People who iron at home, often in small flats, need a folding ironing board that one person can carry, open, set to height and put away. Some iron standing, others sitting on a chair. They need a padded surface with a narrow end that a shirt can be drawn over, and a place to park a hot steam iron. Steam must not collect under the cloth. The board lives indoors, is used weekly in warm, damp air, and is stored upright in a gap beside a cupboard. Folded, it must stay shut while carried.

We expect to make 150,000 boards a year. We are a household metalware maker with presses, roll forming, tube and wire bending, machining, welding, heat treatment, plating, painting and plastics moulding. Local suppliers offer wood panels, aluminium sections, castings, textiles, foam, springs and standard fasteners.

| Need | Target or limit |
|---|---|
| Ironing surface | at least 900 × 270 mm |
| Working height | 700 mm or lower for sitting, to 780 mm or higher for standing; tall users gain from more |
| Height setting | steps of 10 mm or finer |
| Level | within 2° at every height |
| Pressing load | 200 N on the middle of the top, at every working height |
| Iron to be parked | sole 230 × 120 mm, up to 220 °C, 20 N filled |
| Lowering | one hand, at most 40 N, with the iron still parked |
| Stability | stays upright, unloaded, on a 10° slope |
| Folded size | at most 1,600 × 400 × 80 mm |
| Mass | 3.3 kg |

## Design

**What the loads ask**

The top has to carry 200 N, and the iron rest 20 N. The height range is 620 to 800 mm, 20 mm more than is asked for standing. The top is 1,050 × 300 mm.

**Getting the stand under the top**

1. **Crossed legs, one pair hinged and one pair sliding.** Both pairs measure 298 mm from axle to pivot and 1,003 mm from axle to foot, along the straight of the leg. Equal lengths keep the top level at every height. The legs stand at 49.4° for 800 mm and about 35° for 620 mm.

2. **The pivot sits high, not halfway.** With a central pivot the folded axles would be 1,003 mm apart, but the rim leaves only 992 mm between its inner faces where the rails run. With the pivot 298 mm down, the axles fold to 596 mm apart and the slider needs 208 mm of travel. The price is that the feet stick out: the folded length is 1,424 mm.

3. **The stand sits toward the heel.** This leaves the nose free for drawing clothes over. At full height the tip overhangs the front feet by about 220 mm, which limits the load there. The tie bar stops the slides at 800 mm for that reason: at 870 mm, about 68 N on an iron at the nose would lift the heel's feet, and at 800 mm it takes about 155 N (both estimates). This costs tall users 70 mm.

4. **The feet splay.** Straight legs must fold between the rails' flanges, 65 mm from the centreline. With the centre of gravity about 630 mm up (an estimate), they would tip at atan(65/630) = 6°. One 27° bend puts the feet about 150 mm out on average, and the board tips at about 13°. It is 348 mm wide over the foot caps.

5. **Legs of 19 × 0.7 mm S355 tube.** At 620 mm, with 200 N on the middle, each front foot carries 58 N. At the pivot that gives 58 × 575 / 178 mm³ = about 190 MPa. The pivot hole lies on the neutral axis. Two solid 8 mm braces close each pair to a frame, because the splayed feet try to twist the legs.

**A top that breathes**

6. **Pierced steel on a frame.** A 10 mm wood-fibre panel would weigh about 1.9 kg and swell in steam. Plain 0.5 mm steel would weigh about 1.1 kg and trap it. I use 0.5 mm S355 with diamond openings, which removes about 0.5 kg of that. The strands are 8 mm wide between the rails and 3 mm outside them. At 6 mm, those between the rails could reach 390 MPa under the 200 N if the rails are taken as rigid, which is above S355's 355 MPa. They carry mostly by tension, so the stress falls with the width to the power 2/3: 390 × (6/8)^(2/3) = 322 MPa.

7. **Rim and rails.** A 6 × 15 mm hollow rim stiffens the edge and gives the cloth's hem something to wrap under. Two 32 mm deep channels carry the deck and guide the slides. Toward the nose and heel they shrink to 11 mm tongues, which pass above the hem.

**Holding any height, and letting go with one hand**

8. **The pull to be held.** The rod's pull is the load × 1,003/596 × cot(leg angle). That is 1.44 times the load at 800 mm and 2.36 times at 620 mm. With 220 N on the board and 72 N of pull from its own weight, the rod takes 220 × 2.36 + 72 = 591 N.

9. **A tilting plate on a smooth rod, not a notched rack.** At 700 mm, a 10 mm height step is only 5.2 mm of slide. A rack would need teeth that fine, and the user would have to find a notch while holding the top. The plate grips anywhere, and lifting the top frees it without the lever. Its biting edges are 2.1 mm apart along the rod and its arm is 12.5 mm, so it locks itself from a friction coefficient of 2.1/(2 × 12.5) = 0.084. I count on 0.15 for steel on plated steel.

10. **One lever for lowering and unfolding.** A hook welded on the lever pushes the plate square. Folded, the same hook catches the pivot pin and holds the legs shut. At 620 mm with a 20 N iron parked, the rod pulls 72 + 20 × 2.36 = 119 N and the plate's tail needs 119 × 12.5/21.5 = 69 N. With the fingers at the grip's middle, 74 mm from the lever's axis, the grip then needs (69 × 16.7 + 50 × 28)/74 + 1 = 35.5 N, where 50 N is the lever's return spring and the last 1 N is for the lock spring. A lever 10 mm shorter would need about 41 N.

**Parking a hot iron**

11. **A vented tray behind the heel.** It is 0.6 mm steel on two 8 mm tubes, with four silicone pads that keep the sole off the paint. The tubes pass 7 mm below the rim, so the corded hem can run between.

**How each family is made at 150,000 a year**

- Deck and fold hook: pierced and blanked. Rim joiner: blanked. The deck keeps a border and crossings to weld on. About half its coil becomes scrap (an estimate).
- Cross member: progressive die, 1.2 mm S355.
- Iron rest: blanked, drawn shallow and pierced from soft DC01.
- Rails: punched flat, then roll formed, so the bends run straight and the holes stay clear of them.
- Rim: hollow section bent to an open loop. The 2 mm gap at the heel takes up its length error.
- Legs: cut, flattened at the top, pierced and bent. One bend of 150 mm radius avoids creasing the thin wall.
- Rest rods, tie bar, sleeves and sliding axle: cut tube, bent where needed.
- Lock rod, lever and braces: straightened wire.
- Lock plate: stamped C45, reamed, countersunk and hardened.
- Hinge axle and pivot pin: cold headed.
- Springs: coiled and stress relieved.
- Slides (acetal), pivot spacers (PP), foot caps and grip (TPE): injection moulded with draft. The silicone pads are compression moulded.
- Cover and pad: cloth shaped over a form, foam cut on a die.
- Bought: the 2 mm polyester drawcord, and a capped push-on fastener for the hinge axle.

**Order of assembly**

1. Join the rails, cross member and tie bar. Push the lever through the rails and hook, and weld the hook on.
2. Spring the rim over the frame; weld the rim, its joiner, the deck, the rest rods and the rest. Powder coat.
3. Weld each pair of legs to its braces and coat them.
4. Fit the lock plate and both springs.
5. Put the lock rod, sliding axle and slides on the outer pair. Feed the slides in from the nose end, and the rod through plate and spring.
6. Add the spacers and inner pair, insert the pivot pin and roll its tail over.
7. Fit the sleeves, hinge axle and push-on cap.
8. Push on the foot caps, grip and rest pads. Lay on the pad and cover, and tie the cord.

**Check against the brief**

The mass and the locking below 620 mm wait for the buyer's answer.

- Surface: met, 1,050 × 300 mm.
- Height: met, 620 to 800 mm.
- Setting: met, without steps.
- Level: met by equal leg lengths. The slides' 0.8 mm total play over the 388 mm between axles at full height is 0.12°; with the play in the axle and pivot holes added, it stays under 1°.
- Pressing load: to be tested. The legs have margin, at about 190 MPa against 355 MPa. The lock grips on paper, at 0.084 against an assumed 0.15; its plate's strength under 591 N has still to be worked out. The deck's strands are estimated at 165 MPa, and at up to 322 MPa if the rails are taken as rigid, against S355's 355 MPa. That is close, so the rails' real stiffness must be reckoned in before release.
- Parked iron: the sole fits the tray, which is at least 256 × 194 mm. The tubes are met, at 44 MPa with 20 N shared equally and 89 MPa with all of it on one, against 355 MPa. The pads at 220 °C are to be tested.
- Lowering: the lever is met on paper, with about 36 N at the grip's middle at the worst height; to be tested. The same hand also lets down 119/2.36 = 50 N of board and iron, less friction, so 40 N isn't shown: the friction has to be worked out, or a spring must bear part of the top.
- Slope: about 13° by estimate; to be tested.
- Folded size: met, 1,424 × 348 mm and about 72 mm thick. Pressed shut, it is 69 mm over the legs and 70 mm over the lever's grip; the catch's 0.8 mm clearance grows to nearly 3 mm at the feet.
- Mass: missed, about 4.0 kg by estimate. The wide strands, solid braces and long channels are what I paid for stiffness. Tubular braces would save only about 0.1 kg, so the buyer has to be asked whether about 4 kg will do.
- Steam: not shown. Nearly half the deck is open, but the foam's grade has still to be chosen and tested.
- Damp air: not shown. The steel is painted or plated, but the plate marks the rod's zinc; the coatings have to be specified and tested for rust.

Weak spots, still open:

- At full height, about 155 N on an iron at the nose lifts the heel's feet (an estimate). If the buyer wants more, the stand must move noseward.
- 200 N on one point at the heel's very corner would bend the nearer rail tongue, at an estimated 340 MPa against 235 MPa. The tongue must get thicker; the cord below leaves too little room to deepen it.
- Nothing stops the user from locking below 620 mm, where the full load is not rated. A 4 mm hole in each rail marks the limit: the white slide shows in it from 620 down to about 530 mm. Lower still the hole is empty again, and the rim hides it from anyone who doesn't stoop, so the instructions, not yet written, must forbid ironing at any height below 620 mm; whether that is enough is a question for the buyer. The plate has to go on gripping there, or a half-opened top would drop on the user's hands.
- The hardened plate marks the softer rod lightly.

design.py (build123d, millimetres) builds the pieces and their assembly, and ends with product, the parts list, where each made piece names the folder of its shop programs. Its other words: bodies: what moves as one, the first standing still; joins: how the copies of a body hold; joints: a tree, each at 0 in the pose drawn; after: joints that move first; holds_by: the pair that keeps a setting, or hand, or load; lifted: off the floor for this move; stops: copies that meet at the end of a range; loops: pins that close a linkage; followers: pushed along until they touch; springs: their two ends; order: each copy with the way it comes from, and how far; show: about six seconds of the product at work; in_place: wound, tied or threaded where it sits; carries: the load of its use; yearly: how many are made in a year; spec: the ratings, loads, sizes and flows of such a product.

FILE: design.py
from functools import cache
from math import acos, asin, atan2, cos, degrees, hypot, pi, radians, sin, sqrt, tan

from build123d import *

# The nose points to -y. A "depth" is measured down from the underside of the deck.

# Top
LENGTH, WIDTH = 1050, 300
HEEL_R, SHOULDER_R, NOSE_R, TAPER = 55, 300, 92, 13.5
CLOTH, COVER_R, HEM = 0.5, 4, 20  # the hem wraps under the rim
CORD_D = 2  # drawcord, overlocked along the hem's edge
PAD_T = 4
DECK_T, DECK_INSET, DECK_BORDER = 0.5, 1.5, 8
MESH_X, MESH_Y = 47, 22
STRAND, OUTER_STRAND = 8, 3  # wide from rail to rail, where a row of crossings lies on each flange for the spot welds
RIM_W, RIM_H, RIM_WALL, RIM_R = 6, 15, 0.5, 1  # hollow section
RIM_GAP = 2  # at the heel; it takes up the rim's girth and vents it
JOINER_L, JOINER_H, JOINER_T, JOINER_R = 40, 12, 1, 2  # a strap that laps both ends of the rim
RAIL_X, RAIL_W, RAIL_H, RAIL_T = 75, 10, 32, 0.6
TRACK_FROM, TRACK_TO, RAIL_TONGUE = -380, 495, 11  # the full channel carries the nose; over the hem only a tongue runs on to the rim
RAIL_RAMP, RAIL_TOE, RAIL_CORNER = 40, 2, 6  # cut back so that neither clothes nor fingers catch
MARK_D = 4  # a hole in which the slide shows from the lowest working height down to about 530 mm
BAR_D, BAR_WALL, TIE_DEPTH = 8, 0.8, 7.2  # tube of the tie bar and the rest's rods

# Iron rest
REST_Y, REST_L, REST_NEAR, REST_FAR, REST_R = 627, 194, 276, 256, 38
REST_T, REST_SKIRT, REST_EDGE_R, REST_DEPTH = 0.6, 6, 2.5, 1
WINDOW_W, WINDOW_L, WINDOW_R = 160, 124, 7
TONGUE_ROOT, TONGUE_TIP, TONGUE_GAP, TONGUE_R = 84, 52, 52, 3
STUD_X, STUD_Y, STUD_D, STUD_H, STUD_R = 122, 39, 15, 3, 2.5
STEM_D, BARB_D, BARB_TIP, BARB_L, BARB_LAND = 5, 6.4, 3.6, 3, 0.5
ARM_X, ARM_DEPTH, ARM_R, ARM_RAMP = 95, 26, 24, 40  # two hollow rods carry the rest; the cover's hem passes over them
ARM_FROM, ARM_KNEE, ARM_TO = 435, 539, 695

# Stand
STANCE, PIVOT_Y = 49.4, 145.7  # at full height
TUBE_D, TUBE_WALL = 19, 0.7
INNER_X, OUTER_X = 30, 52
UPPER, BRACE_AT, LOWER = 298, 420, 452  # axle to pivot; pivot to brace; pivot to bend
SPLAY, SPLAY_R, FOOT = 27, 150, 208
LEG_TIP, LEG_FLAT = 12, 24  # the tube's top is pressed flat round the axle
BRACE_D, PLUG_D = 8, 4  # solid rod; hole through which a long brace is plug welded
BRACE_POINT, TOP_BRACE_AT = 1.5, 50  # a second brace, so far below the axle, closes each pair of legs to a frame
AXLE_DEPTH, HINGE_D, SLIDER_D, SLIDER_WALL, CHAMFER = 24, 8, 10, 1.5, 0.5
PLAY, WELD_PLAY, SNUG = 0.4, 0.5, 0.1  # where pieces run; a side, where they run between welded pieces; where they only seat
PIN_D, PIN_HEAD, PIN_HEAD_H = 6, 9, 2
PIN_BORE, PIN_BORE_DEPTH, PIN_RIM_H = 4.4, 1, 1  # semi-tubular tail, rolled over
HINGE_HEAD, HINGE_HEAD_H, HINGE_TAIL, SLEEVE_D, SLEEVE_WALL = 12, 2.5, 4, 10, 0.8
PUSH_ON_D, PUSH_ON_H, PUSH_ON_T = 16, 5.5, 0.3  # capped push-on fastener for an 8 mm shaft
SPACER_D, SPACER_H = 19, 5.5
POCKET_Y, POCKET_L, POCKET_W, POCKET_H = 12.4, 6, 2.5, 2  # the spacer is cored out under its lips
CAP_MOUTH, CAP_D, CAP_DEPTH, CAP_TIP, CAP_CORNER, CAP_DOME = 22, 25, 23, 5, 4, 21
CAP_BORE = 18.6  # grips the 19 mm tube
RING_H, RING_R, RING_AT = 0.2, 1, 5  # a ring in the bore of cap and grip
SLIDE_L, SLIDE_W, SLIDE_WALL, SLIDE_BORE, DRAFT = 30, 9, 2, 9.85, 0.6

# Height lock: a plate that cocks on a smooth rod
LOCK_Y, CROSS_W, CROSS_H, CROSS_T, CROSS_R = 34, 43, 17, 1.2, 1.8
CROSS_TAB, FRONT_TAB, REAR_TAB = 30, 22, 44  # width and depths of the flanges' middles
RELIEF_L, RELIEF_H = 1.5, 3.6  # the cross member clears the rails' corners
SINK_H, SINK_RIM, SINK_R = 1.2, 1.5, 2  # the plate's slot is sunk, so that its head stays under the deck
ROD_D, ROD_L, ROD_POINT, ROD_PLAY, EYE_R, EYE_WRAP, EYE_TAIL = 7, 342, 2.5, 0.3, 8.5, 255, 3
PLATE_W, PLATE_T, PLATE_HEAD, PLATE_TAIL, PLATE_R = 28, 2, 2.3, 21.5, 1
PLATE_HOLE, PLATE_LAND = 7.17, 1.4  # 9/32 inch oversize reamer; the land between its two countersinks bites
SPRING_D, SPRING_WIRE, SPRING_COILS, SPRING_FREE = 9.6, 0.8, 6, 22.5  # light, so that the legs' weight pushes the rod through

# Release lever, and the hook on it that squares the plate and holds the folded legs by their pivot pin
LEVER_D, LEVER_Y, LEVER_DEPTH, LEVER_R, LEVER_X, LEVER_L, LEVER_TAIL = 6, 47, 7.8, 9, 108, 86, 6
DROOP, RELEASE = 38, 18  # the handle at rest, and its swing
OVER = 0.5  # pulled, the hook takes the plate's tail so far past square, which the play takes back
HOOK_X, HOOK_T, HOOK_HUB, HOOK_R = 7.5, 2, 5.4, 1
STOP_L, STOP_TOP, STOP_LOW = 16, 1.8, 3.2  # the hook's arm, which a slot in the cross member guides and stops both ways
CATCH, CATCH_PLAY, SEAT, LEAD_IN, NOSE_H = 4, 0.8, 15, 35, 2  # the nose reaches past the pin's middle, on a slope that the load draws shut
RETURN_D, RETURN_WIRE, RETURN_COILS, RETURN_FREE, RETURN_DEPTH = 11, 1.2, 7, 31, 36  # the lever's spring
SPIGOT_D, SPIGOT_TIP, SPIGOT_L, DIMPLE_D, DIMPLE_H = 7.6, 4, 4, 4.5, 1.8  # its two seats
GRIP_D, GRIP_BORE, GRIP_DEPTH, GRIP_TIP = 11, 5.7, 28, 3.5
LOWEST = 620  # the lowest working height

# Worked out: outline
HEEL_C = (WIDTH / 2 - HEEL_R, LENGTH / 2 - HEEL_R)
NOSE_C = (0, NOSE_R - LENGTH / 2)
SHOULDER_C = (WIDTH / 2 - SHOULDER_R,
              NOSE_C[1] + ((WIDTH / 2 - SHOULDER_R) * cos(radians(TAPER)) + SHOULDER_R - NOSE_R) / sin(radians(TAPER)))
RIM_IN = CLOTH + RIM_W
RAIL_FROM = NOSE_C[1] - sqrt((NOSE_R - RIM_IN) ** 2 - RAIL_X ** 2) + SNUG
RAIL_TO = LENGTH / 2 - RIM_IN
TIE_L = WIDTH - 2 * RIM_IN
ARM_OUT, ARM_UP = ARM_X - RAIL_X - BAR_D / 2, ARM_DEPTH - REST_DEPTH - REST_T - BAR_D / 2

# Worked out: stand
FOOT_OUT = SPLAY_R * (1 - cos(radians(SPLAY))) + FOOT * sin(radians(SPLAY))
REACH = UPPER + LOWER + SPLAY_R * sin(radians(SPLAY)) + FOOT * cos(radians(SPLAY))
CAP_ARM = CAP_D / 2 - CAP_CORNER
CAP_WAIST = CAP_TIP - CAP_DOME + sqrt((CAP_DOME - CAP_CORNER) ** 2 - CAP_ARM ** 2)
FOOT_SLOPE = asin(cos(radians(SPLAY)) * sin(radians(STANCE)))
AXLE_Z = REACH * sin(radians(STANCE)) + CAP_WAIST * sin(FOOT_SLOPE) + CAP_ARM * cos(FOOT_SLOPE) + CAP_CORNER
DECK_Z = AXLE_Z + AXLE_DEPTH
PIVOT_Z = AXLE_Z - UPPER * sin(radians(STANCE))
HINGE_Y = PIVOT_Y + UPPER * cos(radians(STANCE))
SLIDER_Y = 2 * PIVOT_Y - HINGE_Y
TIE_Y = SLIDER_Y + SLIDE_L / 2 + BAR_D / 2  # the tie bar runs from rim to rim; the slides stop on it at full height
FOLDED = degrees(asin((TUBE_D + BRACE_D) / 2 / (UPPER - TOP_BRACE_AT))) / 2  # the inner legs lie on the outer pair's top brace
FOLD = STANCE - FOLDED
STROKE = 2 * UPPER * (cos(radians(FOLDED)) - cos(radians(STANCE)))
HEIGHT = DECK_Z + DECK_T + PAD_T + CLOTH
LOW = 2 * UPPER * (cos(asin(sin(radians(STANCE)) - (HEIGHT - LOWEST) / REACH)) - cos(radians(STANCE)))
MARK_Y = SLIDER_Y - LOW - (SLIDE_L + MARK_D) / 2  # at the lowest working height the slide's end just reaches the mark
BRACE_SEAT = sqrt((TUBE_D / 2 - TUBE_WALL) ** 2 - (BRACE_D / 2 - BRACE_POINT) ** 2)  # its tip stands on the leg's far wall
BRACES = (UPPER + BRACE_AT, TOP_BRACE_AT)
SLIDE_X = RAIL_X - RAIL_T - WELD_PLAY
SLIDE_BOSS = SLIDE_X - OUTER_X - TUBE_WALL - PLAY
SLIDER_L = 2 * (SLIDE_X - SLIDE_WALL)
SLEEVE_L = RAIL_X - RAIL_T - INNER_X - TUBE_D / 2 - WELD_PLAY
PIN_GRIP, HINGE_GRIP = 2 * OUTER_X + TUBE_D, 2 * RAIL_X

# Worked out: lock
CROSS_L = 2 * (RAIL_X - RAIL_T - SNUG)
CROSS_Y, REAR_Y = LOCK_Y + CROSS_W / 2, LOCK_Y + CROSS_W - CROSS_T
ROD_DEPTH, PLATE_DEPTH = AXLE_DEPTH - EYE_R, RAIL_T + CROSS_T + SINK_H
TILT = degrees(acos(ROD_D / hypot(PLATE_HOLE, PLATE_LAND)) - atan2(PLATE_LAND, PLATE_HOLE))  # both edges of the land bite
BITE = (ROD_DEPTH - PLATE_DEPTH - PLATE_T / 2 * sin(radians(TILT))) / cos(radians(TILT))
ROCK = TILT + degrees(asin(OVER / PLATE_TAIL))
PLATE_Y = LEVER_Y + HOOK_HUB / cos(radians(RELEASE)) + (PLATE_DEPTH + PLATE_TAIL - LEVER_DEPTH) * tan(radians(RELEASE)) - OVER
SLOT_L, SLOT_W = PLATE_W + 2 * WELD_PLAY, PLATE_T + 2 * WELD_PLAY
SLOT_Y = PLATE_Y + SLOT_W / 2 - CROSS_Y
STOP_W, STOP_FROM = HOOK_T + 2 * WELD_PLAY, LEVER_DEPTH - STOP_TOP
STOP_TO = LEVER_DEPTH + STOP_LOW / cos(radians(RELEASE)) + (LEVER_Y - LOCK_Y) * tan(radians(RELEASE))
SPRING_Y = PLATE_Y + PLATE_T / cos(radians(TILT)) - (ROD_DEPTH - PLATE_DEPTH - SPRING_D / 2) * tan(radians(TILT))
SPRING_L, RETURN_L = REAR_Y - SPRING_Y, REAR_Y - LEVER_Y - HOOK_HUB
LEVER_HOLE = LEVER_D + 2 * ROD_PLAY


def outline(inset):
    """The top's edge, so far inside the cover."""
    with BuildSketch() as plan:
        with BuildLine():
            heel = CenterArc(HEEL_C, HEEL_R - inset, 90, -90)
            shoulder = CenterArc(SHOULDER_C, SHOULDER_R - inset, 0, -TAPER)
            nose = CenterArc(NOSE_C, NOSE_R - inset, -TAPER, TAPER - 90)
            Line((0, LENGTH / 2 - inset), heel @ 0)
            Line(heel @ 1, shoulder @ 0)
            Line(shoulder @ 1, nose @ 0)
            mirror(about=Plane.YZ)
        make_face()
    return plan.face()


@cache
def diamonds():
    """The corners of each opening of the deck; along the border they are halved."""
    columns, rows, field, cells = WIDTH // MESH_X, LENGTH // MESH_Y, outline(DECK_BORDER), []
    for x, y in [(i * MESH_X / 2, j * MESH_Y / 2) for i in range(-columns, columns + 1) for j in range(-rows, rows + 1) if (i + j) % 2 == 0]:
        shrink = 1 - (STRAND if abs(x) < RAIL_X else OUTER_STRAND) * hypot(MESH_X, MESH_Y) / (MESH_X * MESH_Y)
        a, b = shrink * MESH_X / 2, shrink * MESH_Y / 2
        cells.append([corner for corner in ((x + a, y), (x, y + b), (x - a, y), (x, y - b)) if field.is_inside(corner)])
    return [cell for cell in cells if len(cell) > 2]


def cover_layer(inset):
    """The padded top as a solid, so far inside the cloth's face."""
    with BuildPart() as layer:
        with BuildSketch(Plane.XY.offset(inset - RIM_H - CLOTH)):
            add(outline(inset))
        extrude(amount=RIM_H + DECK_T + PAD_T + 2 * (CLOTH - inset))
        fillet(layer.edges().group_by(Axis.Z)[-1], COVER_R - inset)
        fillet(layer.edges().group_by(Axis.Z)[0], RIM_R + CLOTH - inset)
    return layer.part


def make_cover():
    with BuildPart() as cover:
        add(cover_layer(0))
        add(cover_layer(CLOTH), mode=Mode.SUBTRACT)
        with BuildSketch(Plane.XY.offset(-RIM_H)):
            add(outline(HEM))
        extrude(amount=-CLOTH, mode=Mode.SUBTRACT)
    return cover.part


def make_drawcord():
    path = outline(HEM - CORD_D / 2).outer_wire()
    with BuildPart() as cord:
        with BuildSketch(Plane(path @ 0, z_dir=path % 0)):
            Circle(CORD_D / 2)
        sweep(path=path)
    return cord.part


def make_pad():
    with BuildPart() as pad:
        extrude(outline(DECK_INSET), PAD_T)
    return pad.part


def make_deck():
    mesh = Face(outline(DECK_INSET).outer_wire(), [Wire.make_polygon(cell) for cell in diamonds()])
    with BuildPart() as deck:
        extrude(mesh, DECK_T)
    return deck.part


def make_rim():
    with BuildPart() as rim:
        for inset, mode in ((0, Mode.ADD), (RIM_WALL, Mode.SUBTRACT)):
            with BuildPart(mode=mode) as band:
                with BuildSketch(Plane.XY.offset(-inset)):
                    add(outline(CLOTH + inset))
                    add(outline(RIM_IN - inset), mode=Mode.SUBTRACT)
                extrude(amount=2 * inset - RIM_H)
                fillet(band.edges().filter_by(Plane.XY), RIM_R - inset)
        with Locations((0, LENGTH / 2, 0)):
            Box(RIM_GAP, 3 * RIM_W, 3 * RIM_H, mode=Mode.SUBTRACT)
    return rim.part


def make_rim_joiner():
    with BuildPart() as joiner:
        with BuildSketch():
            RectangleRounded(JOINER_L, JOINER_H, JOINER_R)
        extrude(amount=JOINER_T)
    return joiner.part


def make_rail(side):
    """A channel that opens toward the middle; its origin is on the outside of the web, at the deck."""
    with BuildPart() as rail:
        with BuildSketch(Plane.XZ.offset(-RAIL_TO)):
            with Locations((-side * RAIL_W, -RAIL_H / 2)):
                RectangleRounded(2 * RAIL_W, RAIL_H, 2 * RAIL_T)
                RectangleRounded(2 * (RAIL_W - RAIL_T), RAIL_H - 2 * RAIL_T, RAIL_T, mode=Mode.SUBTRACT)
            with Locations((-side * 2 * RAIL_W, -RAIL_H / 2)):
                Rectangle(2 * RAIL_W, RAIL_H, mode=Mode.SUBTRACT)
        extrude(amount=RAIL_TO - RAIL_FROM)
        with BuildSketch(Plane.YZ):
            Polygon((RAIL_FROM, -RAIL_TONGUE), (RAIL_FROM, -RAIL_H), (TRACK_FROM, -RAIL_H), (TRACK_FROM, RAIL_TOE - RAIL_H),
                    (TRACK_FROM - RAIL_RAMP, -RAIL_TONGUE), align=None)
            with Locations((TRACK_TO, -RAIL_TONGUE)):
                Rectangle(LENGTH, RAIL_H, align=(Align.MIN, Align.MAX))
            with Locations((HINGE_Y, -AXLE_DEPTH)):
                Circle((HINGE_D + PLAY) / 2)
            with Locations((MARK_Y, -AXLE_DEPTH)):
                Circle(MARK_D / 2)
            with Locations((TIE_Y, -TIE_DEPTH)):
                Circle((BAR_D + PLAY) / 2)
            with Locations((LEVER_Y, -LEVER_DEPTH)):
                Circle(LEVER_HOLE / 2)
        extrude(amount=RAIL_W, both=True, mode=Mode.SUBTRACT)
        chamfer(rail.edges().filter_by(Axis.Z).group_by(Axis.Z)[0], RAIL_CORNER)
    return rail.part


def make_left_rail():
    return make_rail(-1)


def make_right_rail():
    return make_rail(1)


def tube(d, wall, length):
    with BuildPart() as piece:
        with BuildSketch(Plane.YZ):
            Circle(d / 2)
            Circle(d / 2 - wall, mode=Mode.SUBTRACT)
        extrude(amount=length / 2, both=True)
    return piece.part


def make_tie_bar():
    return tube(BAR_D, BAR_WALL, TIE_L)


def brace(leg_x):
    with BuildPart() as rod:
        Cylinder(BRACE_D / 2, 2 * (leg_x + BRACE_SEAT), rotation=(0, 90, 0))
        chamfer(rod.edges().filter_by(GeomType.CIRCLE), BRACE_POINT)
    return rod.part


def make_short_brace():
    return brace(INNER_X)


def make_long_brace():
    return brace(OUTER_X)


def make_hinge_sleeve():
    return tube(SLEEVE_D, SLEEVE_WALL, SLEEVE_L)


def make_cross_member():
    """An upturned channel, lapped under the rails' flanges and butted on their webs. It guides the rod, and the plate rocks in its web."""
    with BuildPart() as cross:
        for way, deep in ((1, FRONT_TAB), (-1, REAR_TAB)):
            with BuildSketch(Plane.XZ) as side:
                with Locations((0, -RAIL_T)):
                    Rectangle(CROSS_L, CROSS_H - RAIL_T, align=(Align.CENTER, Align.MAX))
                    Rectangle(CROSS_TAB, deep - RAIL_T, align=(Align.CENTER, Align.MAX))
                fillet(side.vertices().filter_by(lambda v: abs(v.X) < CROSS_TAB and v.Y < -CROSS_H / 2), CROSS_R)
                with Locations((-CROSS_L / 2, -RAIL_T), (CROSS_L / 2, -RAIL_T)):
                    Rectangle(2 * RELIEF_L, 2 * RELIEF_H, mode=Mode.SUBTRACT)
                with Locations((0, -ROD_DEPTH)):
                    Circle(ROD_D / 2 + ROD_PLAY, mode=Mode.SUBTRACT)
                if way > 0:
                    with Locations((HOOK_X, -STOP_FROM)):
                        RectangleRounded(STOP_W, STOP_TO - STOP_FROM, WELD_PLAY, align=(Align.CENTER, Align.MAX), mode=Mode.SUBTRACT)
            extrude(amount=way * CROSS_W / 2)
        with BuildSketch(Plane.YZ):
            with Locations((0, -RAIL_T - REAR_TAB)):
                RectangleRounded(CROSS_W, 2 * REAR_TAB, CROSS_R + CROSS_T)
                RectangleRounded(CROSS_W - 2 * CROSS_T, 2 * (REAR_TAB - CROSS_T), CROSS_R, mode=Mode.SUBTRACT)
        extrude(amount=CROSS_L, both=True, mode=Mode.INTERSECT)
        for sheet, mode in ((CROSS_T, Mode.ADD), (0, Mode.SUBTRACT)):  # two embosses
            with BuildSketch(Plane((0, SLOT_Y, -RAIL_T - sheet), x_dir=(1, 0, 0), z_dir=(0, 0, -1))):
                RectangleRounded(SLOT_L + 2 * (SINK_RIM + SINK_H), SLOT_W + 2 * (SINK_RIM + SINK_H), SINK_R + SINK_H)
            extrude(amount=SINK_H, taper=45, mode=mode)
            with BuildSketch(Plane((HOOK_X, CROSS_W / 2 - sheet, -RETURN_DEPTH), z_dir=(0, -1, 0))):
                Circle(DIMPLE_D / 2 + DIMPLE_H)
            extrude(amount=DIMPLE_H, taper=45, mode=mode)
        with BuildSketch():
            with Locations((0, SLOT_Y)):
                RectangleRounded(SLOT_L, SLOT_W, WELD_PLAY)
        extrude(amount=-PLATE_DEPTH, mode=Mode.SUBTRACT)
    return cross.part


def make_lock_plate():
    """Its origin is the line on which it rocks."""
    with BuildPart() as plate:
        with BuildSketch():
            with Locations((0, PLATE_HEAD)):
                RectangleRounded(PLATE_W, PLATE_HEAD + PLATE_TAIL, PLATE_R, align=(Align.CENTER, Align.MAX))
            with Locations((0, -BITE)):
                Circle(PLATE_HOLE / 2, mode=Mode.SUBTRACT)
        extrude(amount=-PLATE_T)
        chamfer(plate.edges().filter_by(GeomType.CIRCLE).group_by(SortBy.RADIUS)[-1], (PLATE_T - PLATE_LAND) / 2)
    return plate.part


def hook_corners():
    """About the lever's axis, x toward the heel and y up: x, y and radius of each corner."""
    pin_x, pin_y = HINGE_Y - UPPER * cos(radians(FOLDED)) - LEVER_Y, LEVER_DEPTH - AXLE_DEPTH - UPPER * sin(radians(FOLDED))
    room, spring = PIN_D / 2 + CATCH_PLAY, LEVER_DEPTH - RETURN_DEPTH
    tip, throat = pin_x - CATCH, pin_x + room + WELD_PLAY
    tip_y, throat_y = (pin_y - room / cos(radians(SEAT)) - (x - pin_x) * tan(radians(SEAT)) for x in (tip, throat))
    foot = tip_y - NOSE_H - (throat - tip) / tan(radians(LEAD_IN))
    arm = [(-HOOK_HUB / 2, HOOK_HUB), (-2 * HOOK_HUB, STOP_TOP), (-STOP_L, STOP_TOP), (-STOP_L, -STOP_LOW), (-2 * HOOK_HUB, -STOP_LOW)]
    nose = [(throat, pin_y / 2), (throat, throat_y), (tip, tip_y), (tip, tip_y - NOSE_H), (throat, foot), (HOOK_HUB, foot)]
    spigot = [(HOOK_HUB + x, spring + y / 2) for x, y in ((0, -SPIGOT_D), (SPIGOT_L, -SPIGOT_TIP), (SPIGOT_L, SPIGOT_TIP), (0, SPIGOT_D))]
    return [(HOOK_HUB, HOOK_HUB, HOOK_HUB - SNUG), *((x, y, HOOK_R) for x, y in arm + nose + spigot)]


def make_fold_hook():
    with BuildPart() as hook:
        with BuildSketch() as blank:
            Polygon([(x, y) for x, y, r in hook_corners()], align=None)
            for x, y, r in hook_corners():
                fillet(blank.vertices().sort_by_distance((x, y, 0))[0], r)
            Circle(LEVER_D / 2 + SNUG, mode=Mode.SUBTRACT)
        extrude(amount=HOOK_T / 2, both=True)
    return hook.part


def coil(d, wire, length):
    with BuildPart() as spring:
        with BuildSketch():
            Circle(d / 2)
            Circle(d / 2 - wire, mode=Mode.SUBTRACT)
        extrude(amount=length)
    return spring.part


def make_lock_spring():
    return coil(SPRING_D, SPRING_WIRE, SPRING_L)

def make_lever_spring():
    return coil(RETURN_D, RETURN_WIRE, RETURN_L)


def make_lock_rod(eye_r=EYE_R):
    """The shank leaves the top of the eye, and its point leads it through the plate."""
    with BuildPart() as rod:
        with BuildLine(Plane.YZ):
            shank = Line((ROD_L, EYE_R), (0, EYE_R))
            eye = JernArc(shank @ 1, shank % 1, eye_r, EYE_WRAP * EYE_R / eye_r)
            Line(eye @ 1, eye @ 1 + (eye % 1) * EYE_TAIL)
        with BuildSketch(Plane((0, ROD_L, EYE_R), z_dir=(0, -1, 0))):
            Circle(ROD_D / 2)
        sweep()
        chamfer(rod.faces().filter_by(GeomType.PLANE).edges(), ROD_POINT)
    return rod.part


def lever_corners():
    return [(-RAIL_X - LEVER_TAIL, 0, 0), (LEVER_X, 0, 0), (LEVER_X, LEVER_L * cos(radians(DROOP)), -LEVER_L * sin(radians(DROOP)))]

def arm_corners():
    rise = hypot(ARM_OUT, ARM_UP)
    return [(0, ARM_FROM, 0), (0, ARM_KNEE, 0), (0, ARM_KNEE + rise / tan(radians(ARM_RAMP)), rise), (0, ARM_TO, rise)]


def bent_wire(corners, d, radius, wall=0):
    with BuildPart() as wire:
        with BuildLine():
            FilletPolyline(corners, radius=radius)
        with BuildSketch(Plane(corners[0], z_dir=Vector(corners[1]) - Vector(corners[0]))):
            Circle(d / 2)
            if wall:
                Circle(d / 2 - wall, mode=Mode.SUBTRACT)
        sweep()
    return wire.part


def make_release_lever():
    with BuildPart() as lever:
        add(bent_wire(lever_corners(), LEVER_D, LEVER_R))
        chamfer(lever.faces().filter_by(GeomType.PLANE).edges(), CHAMFER)
    return lever.part


def make_rest_rod():
    return bent_wire(arm_corners(), BAR_D, ARM_R, BAR_WALL)


def make_lever_grip():
    """Its origin is the floor of the bore."""
    with BuildPart() as grip:
        with BuildSketch(Plane.XY.offset(-GRIP_DEPTH)):
            Circle(GRIP_D / 2)
        extrude(amount=GRIP_DEPTH + GRIP_TIP, taper=1)
        fillet(grip.edges().sort_by(Axis.Z)[-1], GRIP_TIP)
        Cylinder(GRIP_BORE / 2, GRIP_DEPTH, align=(Align.CENTER, Align.CENTER, Align.MAX), mode=Mode.SUBTRACT)
        with Locations((0, 0, RING_AT - GRIP_DEPTH)):
            Torus(GRIP_BORE / 2 + RING_R - RING_H, RING_R)
    return grip.part


def rest_outline(inset):
    with BuildSketch() as plan:
        Polygon((REST_NEAR / 2, -REST_L / 2), (REST_FAR / 2, REST_L / 2), (-REST_FAR / 2, REST_L / 2), (-REST_NEAR / 2, -REST_L / 2), align=None)
        fillet(plan.vertices(), REST_R)
        offset(amount=-inset)
    return plan.sketch


def rest_tray(inset):
    """The rest as a solid tray, so far inside its skin."""
    with BuildPart() as tray:
        with BuildSketch(Plane.XY.offset(-REST_SKIRT)):
            add(rest_outline(inset))
        extrude(amount=REST_SKIRT - inset)
        fillet(tray.edges().group_by(Axis.Z)[-1], REST_EDGE_R - inset)
    return tray.part


def window_corners():
    """The H-shaped opening: x, y and radius of each corner."""
    half = [(WINDOW_W / 2, WINDOW_L / 2, WINDOW_R), (WINDOW_W / 2, TONGUE_ROOT / 2, TONGUE_R), (TONGUE_GAP / 2, TONGUE_TIP / 2, TONGUE_R)]
    half += [(x, -y, r) for x, y, r in reversed(half)]
    return half + [(-x, -y, r) for x, y, r in half]


def make_iron_rest():
    with BuildPart() as rest:
        add(rest_tray(0))
        add(rest_tray(REST_T), mode=Mode.SUBTRACT)
        with BuildSketch() as window:
            Polygon([(x, y) for x, y, r in reversed(window_corners())], align=None)
            for x, y, r in window_corners():
                fillet(window.vertices().sort_by_distance((x, y, 0))[0], r)
            with GridLocations(STUD_X, STUD_Y, 2, 2):
                Circle(STEM_D / 2)
        extrude(amount=-REST_T, mode=Mode.SUBTRACT)
    return rest.part


def make_rest_pad():
    with BuildPart() as stud:
        with BuildSketch(Plane.XZ) as half:
            Polygon((0, STUD_H), (0, -REST_T - BARB_L), (BARB_TIP / 2, -REST_T - BARB_L), (BARB_D / 2, -REST_T - BARB_LAND),
                    (BARB_D / 2, -REST_T), (STEM_D / 2, -REST_T), (STEM_D / 2, 0), (STUD_D / 2, 0), (STUD_D / 2, STUD_H), align=None)
            fillet(half.vertices().sort_by_distance((STUD_D, STUD_H, 0))[0], STUD_R)
        revolve(axis=Axis.Z)
    return stud.part


def make_leg(axle_d, plug, flush):
    """Along x from the axle's hole, splayed toward +y; the same leg, turned over, serves the other side."""
    shut, round_at = LEG_FLAT - LEG_TIP, LEG_FLAT - LEG_TIP + 1.2 * TUBE_D
    wide = pi * (TUBE_D - TUBE_WALL) / 2 + TUBE_WALL
    flat = Plane.YZ.offset(shut).shift_origin((shut, flush * (TUBE_D / 2 - TUBE_WALL), 0))
    with BuildPart() as leg:
        with BuildLine():
            Line((round_at, 0), (UPPER + LOWER, 0))
            knee = JernArc((UPPER + LOWER, 0), (1, 0), SPLAY_R, SPLAY)
            PolarLine(knee @ 1, FOOT, SPLAY)
        with BuildSketch(Plane.YZ.offset(round_at)):
            Circle(TUBE_D / 2)
            Circle(TUBE_D / 2 - TUBE_WALL, mode=Mode.SUBTRACT)
        sweep()
        with BuildSketch(flat):
            SlotOverall(wide, 2 * TUBE_WALL, rotation=90)
        extrude(amount=-LEG_FLAT)
        for wall, mode in ((0, Mode.ADD), (TUBE_WALL, Mode.SUBTRACT)):
            with BuildSketch(flat):
                SlotOverall(wide - 2 * wall, max(2 * (TUBE_WALL - wall), 0.1), rotation=90)
            with BuildSketch(Plane.YZ.offset(round_at)):
                SlotOverall(TUBE_D - 2 * wall + 0.1, TUBE_D - 2 * wall, rotation=90)
            loft(ruled=True, mode=mode)
        with BuildSketch(Plane.XZ):
            Circle((axle_d + PLAY) / 2)
            with Locations((UPPER, 0)):
                Circle((PIN_D + PLAY) / 2)
        extrude(amount=TUBE_D, both=True, mode=Mode.SUBTRACT)
        for d, way in [(BRACE_D + PLAY, 1)] + [(PLUG_D, -1)] * plug:
            with BuildSketch(Plane.XZ):
                with Locations([(at, 0) for at in BRACES]):
                    Circle(d / 2)
            extrude(amount=way * TUBE_D, mode=Mode.SUBTRACT)
    return leg.part


def make_inner_leg():
    """Its top is pressed flat to the outer side, which shortens the hinge axle's overhang."""
    return make_leg(HINGE_D, plug=False, flush=True)


def make_outer_leg():
    return make_leg(SLIDER_D, plug=True, flush=False)


def make_foot_cap():
    """Its origin is the floor of the bore, where the tube ends."""
    blend = degrees(acos(CAP_ARM / (CAP_DOME - CAP_CORNER)))
    with BuildPart() as cap:
        with BuildSketch(Plane.XZ):
            with BuildLine():
                corner = CenterArc((CAP_ARM, CAP_WAIST), CAP_CORNER, 0, blend)
                CenterArc((0, CAP_TIP - CAP_DOME), CAP_DOME, blend, 90 - blend)
                Polyline((0, CAP_TIP), (0, 0), (CAP_BORE / 2, 0), (CAP_BORE / 2, 2 * CHAMFER - CAP_DEPTH), (CAP_BORE / 2 + CHAMFER, -CAP_DEPTH),
                         (CAP_MOUTH / 2, -CAP_DEPTH), corner @ 0)
            make_face()
        revolve(axis=Axis.Z)
        with Locations((0, 0, RING_AT - CAP_DEPTH)):
            Torus(CAP_BORE / 2 + RING_R - RING_H, RING_R)
    return cap.part


def make_pivot_spacer():
    """Flat toward the inner leg, with a saddle for the outer one."""
    with BuildPart() as spacer:
        with BuildSketch():
            Circle(SPACER_D / 2)
        extrude(amount=SPACER_H, taper=1)
        Cylinder((PIN_D + PLAY) / 2, 2 * SPACER_H, mode=Mode.SUBTRACT)
        with Locations((0, 0, OUTER_X - INNER_X - TUBE_D / 2 - PLAY / 2)):
            Cylinder(TUBE_D / 2 + SNUG, 2 * SPACER_D, rotation=(0, 90, 0), mode=Mode.SUBTRACT)
        with BuildSketch():
            with GridLocations(0, POCKET_Y, 1, 2):
                SlotOverall(POCKET_L, POCKET_W)
        extrude(amount=POCKET_H, taper=2, mode=Mode.SUBTRACT)
        fillet(spacer.edges().filter_by_position(Axis.Z, POCKET_H - 0.01, POCKET_H + 0.01), POCKET_W / 3)
    return spacer.part


def make_slide():
    """A shell that runs in the rail, with a socket for the axle; z = 0 is the face toward the web."""
    high, middle = RAIL_H - 2 * (RAIL_T + PLAY), AXLE_DEPTH - RAIL_H / 2
    with BuildPart() as slide:
        with BuildSketch():
            with Locations((0, middle)):
                RectangleRounded(SLIDE_L, high, SLIDE_WALL + 1)
        extrude(amount=SLIDE_W, taper=DRAFT)
        with BuildSketch(Plane.XY.offset(SLIDE_WALL)) as hollow:
            with Locations((0, middle)):
                Rectangle(SLIDE_L - 2 * SLIDE_WALL, high - 2 * SLIDE_WALL)
            Circle(SLIDER_D / 2 + SLIDE_WALL + SNUG, mode=Mode.SUBTRACT)
            fillet(hollow.vertices(), SLIDE_WALL / 2)
        extrude(amount=SLIDE_W, taper=-DRAFT, mode=Mode.SUBTRACT)
        fillet(slide.edges().filter_by_position(Axis.Z, SLIDE_WALL - 0.01, SLIDE_WALL + 0.01), SLIDE_WALL / 3)
        with BuildSketch(Plane.XY.offset(SLIDE_W)):
            Circle(SLIDER_D / 2 + SLIDE_WALL - 2 * SNUG)
        extrude(amount=SLIDE_BOSS - SLIDE_W, taper=2 * DRAFT)
        with BuildSketch(Plane.XY.offset(SLIDE_WALL)):
            Circle(SLIDE_BORE / 2)
        extrude(amount=SLIDE_BOSS, taper=-DRAFT, mode=Mode.SUBTRACT)
        fillet(slide.edges().filter_by(GeomType.CIRCLE).sort_by_distance((0, 0, SLIDE_WALL))[0], CHAMFER)
    return slide.part


def make_sliding_axle():
    with BuildPart() as axle:
        add(tube(SLIDER_D, SLIDER_WALL, SLIDER_L))
        chamfer(axle.edges().filter_by(GeomType.CIRCLE).group_by(SortBy.RADIUS)[-1], CHAMFER)
    return axle.part


def headed_pin(d, grip, head, high, tail=0):
    """Along z, with its head on top and a tail that stands out beyond the grip."""
    with BuildPart() as pin:
        with BuildSketch(Plane.XY.offset(grip / 2)):
            Circle(head / 2)
        extrude(amount=high)
        fillet(pin.edges().sort_by(Axis.Z)[-1], high / 3)
        with BuildSketch(Plane.XY.offset(grip / 2)):
            Circle(d / 2)
        extrude(amount=-grip - tail)
    return pin.part


def make_pivot_pin():
    with BuildPart() as pin:
        add(headed_pin(PIN_D, PIN_GRIP, PIN_HEAD, PIN_HEAD_H))
        with BuildSketch(Plane.XY.offset(-PIN_GRIP / 2)):
            Circle(PIN_HEAD / 2)
        extrude(amount=-PIN_RIM_H)
        with BuildSketch(Plane.XY.offset(PIN_BORE_DEPTH - PIN_GRIP / 2)):
            Circle(PIN_BORE / 2)
        extrude(amount=-PIN_BORE_DEPTH - PIN_RIM_H, mode=Mode.SUBTRACT)
        fillet(pin.edges().group_by(Axis.Z)[0], 0.8 * PIN_RIM_H)
    return pin.part


def make_hinge_axle():
    with BuildPart() as axle:
        add(headed_pin(HINGE_D, HINGE_GRIP, HINGE_HEAD, HINGE_HEAD_H, HINGE_TAIL))
        chamfer(axle.edges().sort_by(Axis.Z)[0], 2 * CHAMFER)
    return axle.part


def make_push_on_cap():
    with BuildPart() as cap:
        for inset, mode in ((0, Mode.ADD), (PUSH_ON_T, Mode.SUBTRACT)):
            with BuildPart(mode=mode) as dome:
                with BuildSketch(Plane.XY.offset(inset)):
                    Circle(PUSH_ON_D / 2 - inset)
                extrude(amount=PUSH_ON_H - 2 * inset)
                fillet(dome.edges().sort_by(Axis.Z)[-1], HINGE_TAIL - inset)
        Cylinder(HINGE_D / 2, 2 * PUSH_ON_T, mode=Mode.SUBTRACT)
    return cap.part


def leg_place(x, axle_y, way):
    """A leg that hangs from its axle at x, with its foot toward way along y."""
    down = Vector(0, way * cos(radians(STANCE)), -sin(radians(STANCE)))
    return Location(Plane((x, axle_y, AXLE_Z), x_dir=down, z_dir=down.cross(Vector(x, 0, 0))))


if __name__ == "__main__":
    inner_leg, outer_leg, foot_cap, spacer, slide = make_inner_leg(), make_outer_leg(), make_foot_cap(), make_pivot_spacer(), make_slide()
    rest_rod, rest_pad, sleeve, short_brace, long_brace = make_rest_rod(), make_rest_pad(), make_hinge_sleeve(), make_short_brace(), make_long_brace()
    top, sides = Location((0, 0, DECK_Z)), (-1, 1)
    inner = [leg_place(side * INNER_X, HINGE_Y, -1) for side in sides]
    outer = [leg_place(side * OUTER_X, SLIDER_Y, 1) for side in sides]
    foot = Location(Plane((REACH, FOOT_OUT, 0), z_dir=(cos(radians(SPLAY)), sin(radians(SPLAY)), 0)))
    braces = [(at * cos(radians(STANCE)), AXLE_Z - at * sin(radians(STANCE))) for at in BRACES]
    rest, lever = top * Location((0, REST_Y, -REST_DEPTH)), top * Location((0, LEVER_Y, -LEVER_DEPTH))
    assembly = Compound(children=[
        top * make_cover(),  # Cover-1
        top * Location((0, 0, CORD_D / 2 - RIM_H)) * make_drawcord(),  # Drawcord-1
        top * Location((0, 0, DECK_T)) * make_pad(),  # Pad-1
        top * make_deck(),  # Deck-1
        top * make_rim(),  # Rim-1
        top * Location((0, RAIL_TO, -RIM_H / 2), (90, 0, 0)) * make_rim_joiner(),  # Rim joiner-1
        top * Location((-RAIL_X, 0, 0)) * make_left_rail(),  # Left rail-1
        top * Location((RAIL_X, 0, 0)) * make_right_rail(),  # Right rail-1
        top * Location((0, TIE_Y, -TIE_DEPTH)) * make_tie_bar(),  # Tie bar-1
        top * Location((0, CROSS_Y, 0)) * make_cross_member(),  # Cross member-1
        top * Location((0, PLATE_Y, -PLATE_DEPTH), (90 - TILT, 0, 0)) * make_lock_plate(),  # Lock plate-1
        top * Location((0, SPRING_Y, -ROD_DEPTH), (-90, 0, 0)) * make_lock_spring(),  # Lock spring-1
        Location((0, SLIDER_Y, AXLE_Z)) * make_lock_rod(),  # Lock rod-1
        lever * make_release_lever(),  # Release lever-1
        lever * Location(Plane.YZ.offset(HOOK_X)) * make_fold_hook(),  # Fold hook-1
        top * Location((HOOK_X, REAR_Y, -RETURN_DEPTH), (90, 0, 0)) * make_lever_spring(),  # Lever spring-1
        lever * Location(lever_corners()[-1], (-90 - DROOP, 0, 0)) * make_lever_grip(),  # Lever grip-1
        rest * make_iron_rest(),  # Iron rest-1
        *[top * Location((side * (RAIL_X + BAR_D / 2), 0, -ARM_DEPTH), (0, side * degrees(atan2(ARM_OUT, ARM_UP)), 0)) * rest_rod for side in sides],  # Rest rod
        *[rest * place * rest_pad for place in GridLocations(STUD_X, STUD_Y, 2, 2)],  # Rest pad
        *[place * inner_leg for place in inner],  # Inner leg
        *[place * outer_leg for place in outer],  # Outer leg
        *[place * foot * foot_cap for place in inner + outer],  # Foot cap
        *[Location((0, HINGE_Y - y, z)) * short_brace for y, z in braces],  # Short brace
        *[Location((0, SLIDER_Y + y, z)) * long_brace for y, z in braces],  # Long brace
        *[place * Location((UPPER, INNER_X - OUTER_X + (TUBE_D + PLAY) / 2, 0), (-90, 0, 0)) * spacer for place in outer],  # Pivot spacer
        Location((0, PIVOT_Y, PIVOT_Z), (0, -90, 0)) * make_pivot_pin(),  # Pivot pin-1
        Location((0, HINGE_Y, AXLE_Z), (0, 90, 0)) * make_hinge_axle(),  # Hinge axle-1
        Location((-RAIL_X, HINGE_Y, AXLE_Z), (0, -90, 0)) * make_push_on_cap(),  # Push-on cap-1
        *[Location((side * (RAIL_X - RAIL_T - (SLEEVE_L + WELD_PLAY) / 2), HINGE_Y, AXLE_Z)) * sleeve for side in sides],  # Hinge sleeve
        Location((0, SLIDER_Y, AXLE_Z)) * make_sliding_axle(),  # Sliding axle-1
        *[Location(Plane((side * SLIDE_X, SLIDER_Y, AXLE_Z), x_dir=(0, -side, 0), z_dir=(-side, 0, 0))) * slide for side in sides],  # Slide
    ])


def made(name, material, finish, **more):
    return {name: {"folder": name.lower().replace(" ", "_"), "material": material, "finish": finish, **more}}


GREY, DARK_GREY, BLACK, ZINC = "#b4b7b8 paint", "#8c8c8c paint", "#1c1c1c plastic", "zinc steel"
SHEET, MILD, STRONG, RIVET = "steel DC01", "mild steel S235", "structural steel S355", "cold-heading steel C10C"
UP, DOWN, RIGHT, LEFT = [0, 0, 1], [0, 0, -1], [1, 0, 0], [-1, 0, 0]


def along_leg(way, side=0):
    """Toward the foot: down the straight of a leg, or with a side down its splayed end."""
    splay = radians(SPLAY * abs(side))
    return [side * sin(splay), way * cos(splay) * cos(radians(STANCE)), -cos(splay) * sin(radians(STANCE))]


product = {
    "name": "Folding ironing board",
    "yearly": 150000,
    "pieces": {
        **made("Cover", "fabric", "#e9e7e2 fabric"),
        "Drawcord": {"bought": "braided polyester cord 2 mm", "material": "fabric", "finish": "white fabric", "grams": 5},
        **made("Pad", "foam", "#e8e2c8 foam"),
        **made("Deck", STRONG, DARK_GREY),
        **made("Rim", MILD, DARK_GREY),
        **made("Rim joiner", MILD, DARK_GREY),
        **made("Left rail", MILD, DARK_GREY),
        **made("Right rail", MILD, DARK_GREY),
        **made("Tie bar", STRONG, DARK_GREY),
        **made("Cross member", STRONG, DARK_GREY),
        **made("Lock plate", "steel C45", ZINC),
        **made("Lock spring", "spring steel", ZINC),
        **made("Lock rod", STRONG, ZINC, set=True),
        **made("Release lever", STRONG, DARK_GREY),
        **made("Fold hook", STRONG, DARK_GREY),
        **made("Lever spring", "spring steel", ZINC),
        **made("Lever grip", "TPE", BLACK),
        **made("Iron rest", SHEET, DARK_GREY),
        **made("Rest rod", STRONG, DARK_GREY),
        **made("Rest pad", "silicone", "black rubber"),
        **made("Inner leg", STRONG, GREY),
        **made("Outer leg", STRONG, GREY),
        **made("Foot cap", "TPE", BLACK),
        **made("Short brace", STRONG, GREY),
        **made("Long brace", STRONG, GREY),
        **made("Pivot spacer", "PP", BLACK),
        **made("Pivot pin", RIVET, ZINC, set=True),
        **made("Hinge axle", "bolt steel 23MnB4", ZINC),
        "Push-on cap": {"bought": "capped push-on fastener for an 8 mm shaft", "material": "spring steel", "finish": ZINC, "grams": 1.2},
        **made("Hinge sleeve", MILD, ZINC),
        **made("Sliding axle", STRONG, ZINC),
        **made("Slide", "acetal (POM)", "#f2f1ec plastic"),  # white, to show in the rails' marks
    },
    "bodies": {
        "top": ["Deck-1"],
        "inner legs": ["Inner leg-1", "Inner leg-2", "Short brace-1", "Short brace-2", "Foot cap-1", "Foot cap-2"],
        "slider": ["Sliding axle-1", "Slide-1", "Slide-2", "Lock rod-1"],
        "outer legs": ["Outer leg-1", "Outer leg-2", "Long brace-1", "Long brace-2", "Foot cap-3", "Foot cap-4", "Pivot spacer-1", "Pivot spacer-2", "Pivot pin-1"],
        "lever": ["Release lever-1", "Fold hook-1", "Lever grip-1"],
        "plate": ["Lock plate-1"],
    },
    "joins": [
        # spot welds where sheets lap; short TIG welds at tubes and butted edges
        # the jig springs the open rim onto the ends of rails and tie bar, and only then is the joiner welded over its gap
        *[[a, b, "weld"] for a, b in [
            ("Deck-1", "Rim-1"), ("Tie bar-1", "Rim-1"), ("Rim joiner-1", "Rim-1"), ("Fold hook-1", "Release lever-1"),
            *[(piece, rail) for piece in ("Deck-1", "Rim-1", "Tie bar-1", "Cross member-1") for rail in ("Left rail-1", "Right rail-1")],
            ("Rest rod-1", "Left rail-1"), ("Rest rod-2", "Right rail-1"), ("Iron rest-1", "Rest rod-1"), ("Iron rest-1", "Rest rod-2")]],
        *[[f"{rod} brace-{m}", f"{leg} leg-{n}", "weld"] for rod, leg in (("Short", "Inner"), ("Long", "Outer")) for m in (1, 2) for n in (1, 2)],
        *[[f"Foot cap-{n + 1}", leg, "press"] for n, leg in enumerate(["Inner leg-1", "Inner leg-2", "Outer leg-1", "Outer leg-2"])],
        *[[f"Rest pad-{n}", "Iron rest-1", "snap"] for n in (1, 2, 3, 4)],
        ["Lever grip-1", "Release lever-1", "press"],
        ["Pivot pin-1", "Outer leg-2", "stake"],  # the rolled rim keeps the pin in, and clamps nothing
        ["Push-on cap-1", "Hinge axle-1", "press"],
        ["Lock rod-1", "Sliding axle-1", "crimp"],  # the eye is closed round the axle
        # the slides grip only at the floor of their sockets, enough for assembly; in use the rails' webs keep them on
        ["Slide-1", "Sliding axle-1", "press"],
        ["Slide-2", "Sliding axle-1", "press"],
        ["Drawcord-1", "Cover-1", "sew"],
    ],

    "joints": [
        {"name": "release", "type": "hinge", "on": "top", "moves": "lever", "at": [0, LEVER_Y, DECK_Z - LEVER_DEPTH], "axis": RIGHT, "range": [0, RELEASE]},
        # the plate has no pin: it hangs on the rod and rocks on the edge of its slot
        {"name": "plate", "type": "hinge", "on": "top", "moves": "plate", "at": [0, PLATE_Y, DECK_Z - PLATE_DEPTH], "axis": RIGHT, "range": [0, ROCK]},
        # folded, the hook holds the pivot pin until the lever is pulled
        # only lowering and unhooking need the lever, for raising pushes the rod through the plate; only folding needs the board lifted
        {"name": "slider", "type": "slide", "on": "top", "moves": "slider", "at": [0, SLIDER_Y, AXLE_Z], "axis": [0, -1, 0], "range": [0, STROKE],
         "after": {"release": RELEASE}, "lifted": True, "holds_by": ["Lock plate-1", "Lock rod-1"]},
        {"name": "fold", "type": "hinge", "on": "top", "moves": "inner legs", "at": [0, HINGE_Y, AXLE_Z], "axis": LEFT, "range": [0, FOLD], "lifted": True},
        {"name": "swing", "type": "hinge", "on": "slider", "moves": "outer legs", "at": [0, SLIDER_Y, AXLE_Z], "axis": RIGHT, "range": [0, FOLD], "lifted": True},
    ],
    "loops": [{"between": ["inner legs", "outer legs"], "at": [0, PIVOT_Y, PIVOT_Z], "axis": RIGHT}],
    "followers": [{"joint": "plate", "between": ["Lock plate-1", "Fold hook-1"], "toward": -1}],
    "stops": [
        {"joint": "slider", "at": 0, "between": ["Slide-1", "Tie bar-1"]},
        {"joint": "slider", "at": STROKE, "between": ["Inner leg-1", "Long brace-2"]},
        {"joint": "plate", "at": 0, "between": ["Lock plate-1", "Lock rod-1"]},
        *[{"joint": "release", "at": end, "between": ["Fold hook-1", "Cross member-1"]} for end in (0, RELEASE)],
    ],

    "springs": [
        {"copy": "Lock spring-1", "from": ["top", [0, REAR_Y, DECK_Z - ROD_DEPTH]], "to": ["plate", [0, SPRING_Y, DECK_Z - ROD_DEPTH]]},
        {"copy": "Lever spring-1", "from": ["top", [HOOK_X, REAR_Y, DECK_Z - RETURN_DEPTH]], "to": ["lever", [HOOK_X, REAR_Y - RETURN_L, DECK_Z - RETURN_DEPTH]]},
    ],
    "order": [
        {"put": ["Right rail-1"]},
        {"put": ["Cross member-1"], "from": LEFT, "travel": 30},
        {"put": ["Left rail-1"], "from": LEFT, "travel": 30},
        {"put": ["Tie bar-1"], "from": LEFT, "travel": 300},
        # the lever is pushed through the rails and the hook; welded to the hook, it can't fall out
        {"put": ["Fold hook-1"], "path": [[0, 6, 0], [0, 0, -50]]},
        {"put": ["Release lever-1"], "from": RIGHT, "travel": 170},
        {"put": ["Rim-1"], "from": UP, "travel": 30},
        {"put": ["Rim joiner-1"], "from": [0, -1, 0], "travel": 20},
        {"put": ["Deck-1"], "from": UP, "travel": 20},
        {"put": ["Rest rod-1"], "from": LEFT, "travel": 100},
        {"put": ["Rest rod-2"], "from": RIGHT, "travel": 100},
        {"put": ["Iron rest-1"], "from": UP, "travel": 30},
        # the top, and each pair of legs, is powder coated once welded, before plated and plastic pieces go on
        {"put": ["Lock plate-1"], "path": [[0, 0, -4], [-20, 0, 0], [0, 0, -50]]},
        {"put": ["Lock spring-1"], "from": DOWN, "travel": 40},
        {"put": ["Lever spring-1"], "from": DOWN, "travel": 20},
        {"group": "outer pair", "steps": [
            {"put": ["Outer leg-1"]},
            {"put": ["Long brace-1", "Long brace-2"], "from": RIGHT, "travel": 30},
            {"put": ["Outer leg-2"], "from": RIGHT, "travel": 30},
            {"put": ["Lock rod-1"], "from": UP, "travel": 40},
            {"put": ["Sliding axle-1"], "from": RIGHT, "travel": 150},
            {"put": ["Slide-1"], "from": LEFT, "travel": 30},
            {"put": ["Slide-2"], "from": RIGHT, "travel": 30}]},
        {"put": ["@outer pair"], "path": [[0, TRACK_FROM - SLIDER_Y - SLIDE_L, 0], [0, 0, -60]]},
        {"put": ["Pivot spacer-1"], "path": [[20, 0, 0], [0, 0, -60]]},
        {"put": ["Pivot spacer-2"], "path": [[-20, 0, 0], [0, 0, -60]]},
        {"group": "inner pair", "steps": [
            {"put": ["Inner leg-1"]},
            {"put": ["Short brace-1", "Short brace-2"], "from": RIGHT, "travel": 30},
            {"put": ["Inner leg-2"], "from": RIGHT, "travel": 30}]},
        {"put": ["@inner pair"], "from": along_leg(-1), "travel": 400},
        {"put": ["Pivot pin-1"], "from": LEFT, "travel": 140},
        {"put": ["Hinge sleeve-1"], "path": [[0, 40, 0], [15, 0, 0], [0, 0, -30]]},
        {"put": ["Hinge sleeve-2"], "path": [[0, 40, 0], [-15, 0, 0], [0, 0, -30]]},
        {"put": ["Hinge axle-1"], "from": RIGHT, "travel": 240},
        {"put": ["Push-on cap-1"], "from": LEFT, "travel": 20},
        *[{"put": [f"Foot cap-{n + 1}"], "from": along_leg(way, side), "travel": 40} for n, (way, side) in enumerate([(-1, -1), (-1, 1), (1, -1), (1, 1)])],
        {"put": ["Lever grip-1"], "from": [0, cos(radians(DROOP)), -sin(radians(DROOP))], "travel": 40},
        {"put": [f"Rest pad-{n}" for n in (1, 2, 3, 4)], "from": UP, "travel": 15},
        {"put": ["Pad-1"], "from": UP, "travel": 20},
        {"put": ["Cover-1"], "from": UP, "travel": 40},
        {"put": ["Drawcord-1"], "in_place": "tied"},
    ],
    "show": [
        {"move": {"release": RELEASE}, "seconds": 0.4},
        {"move": {"slider": LOW}, "seconds": 1},
        {"move": {"release": 0}, "seconds": 0.4},
        {"move": {"release": RELEASE}, "seconds": 0.4},
        {"move": {"slider": STROKE}, "seconds": 1.3},
        {"move": {"release": 0}, "seconds": 0.4},
        {"move": {"release": RELEASE}, "seconds": 0.4},
        {"move": {"slider": 0}, "seconds": 1.8},
        {"move": {"release": 0}, "seconds": 0.4},
    ],
    "carries": [{"on": ["Cover-1"], "newtons": 200}, {"on": ["Iron rest-1"], "newtons": 20}],
    "spec": {"size": [None, None, 800], "grams": 3300,
             # at the lowest height the board's own weight pulls the rod with about 72 N, on the plate's arm
             "work": [{"drive": "release", "by": "finger", "out": "plate", "travel": TILT, "newtons": 72 * BITE}]},
}
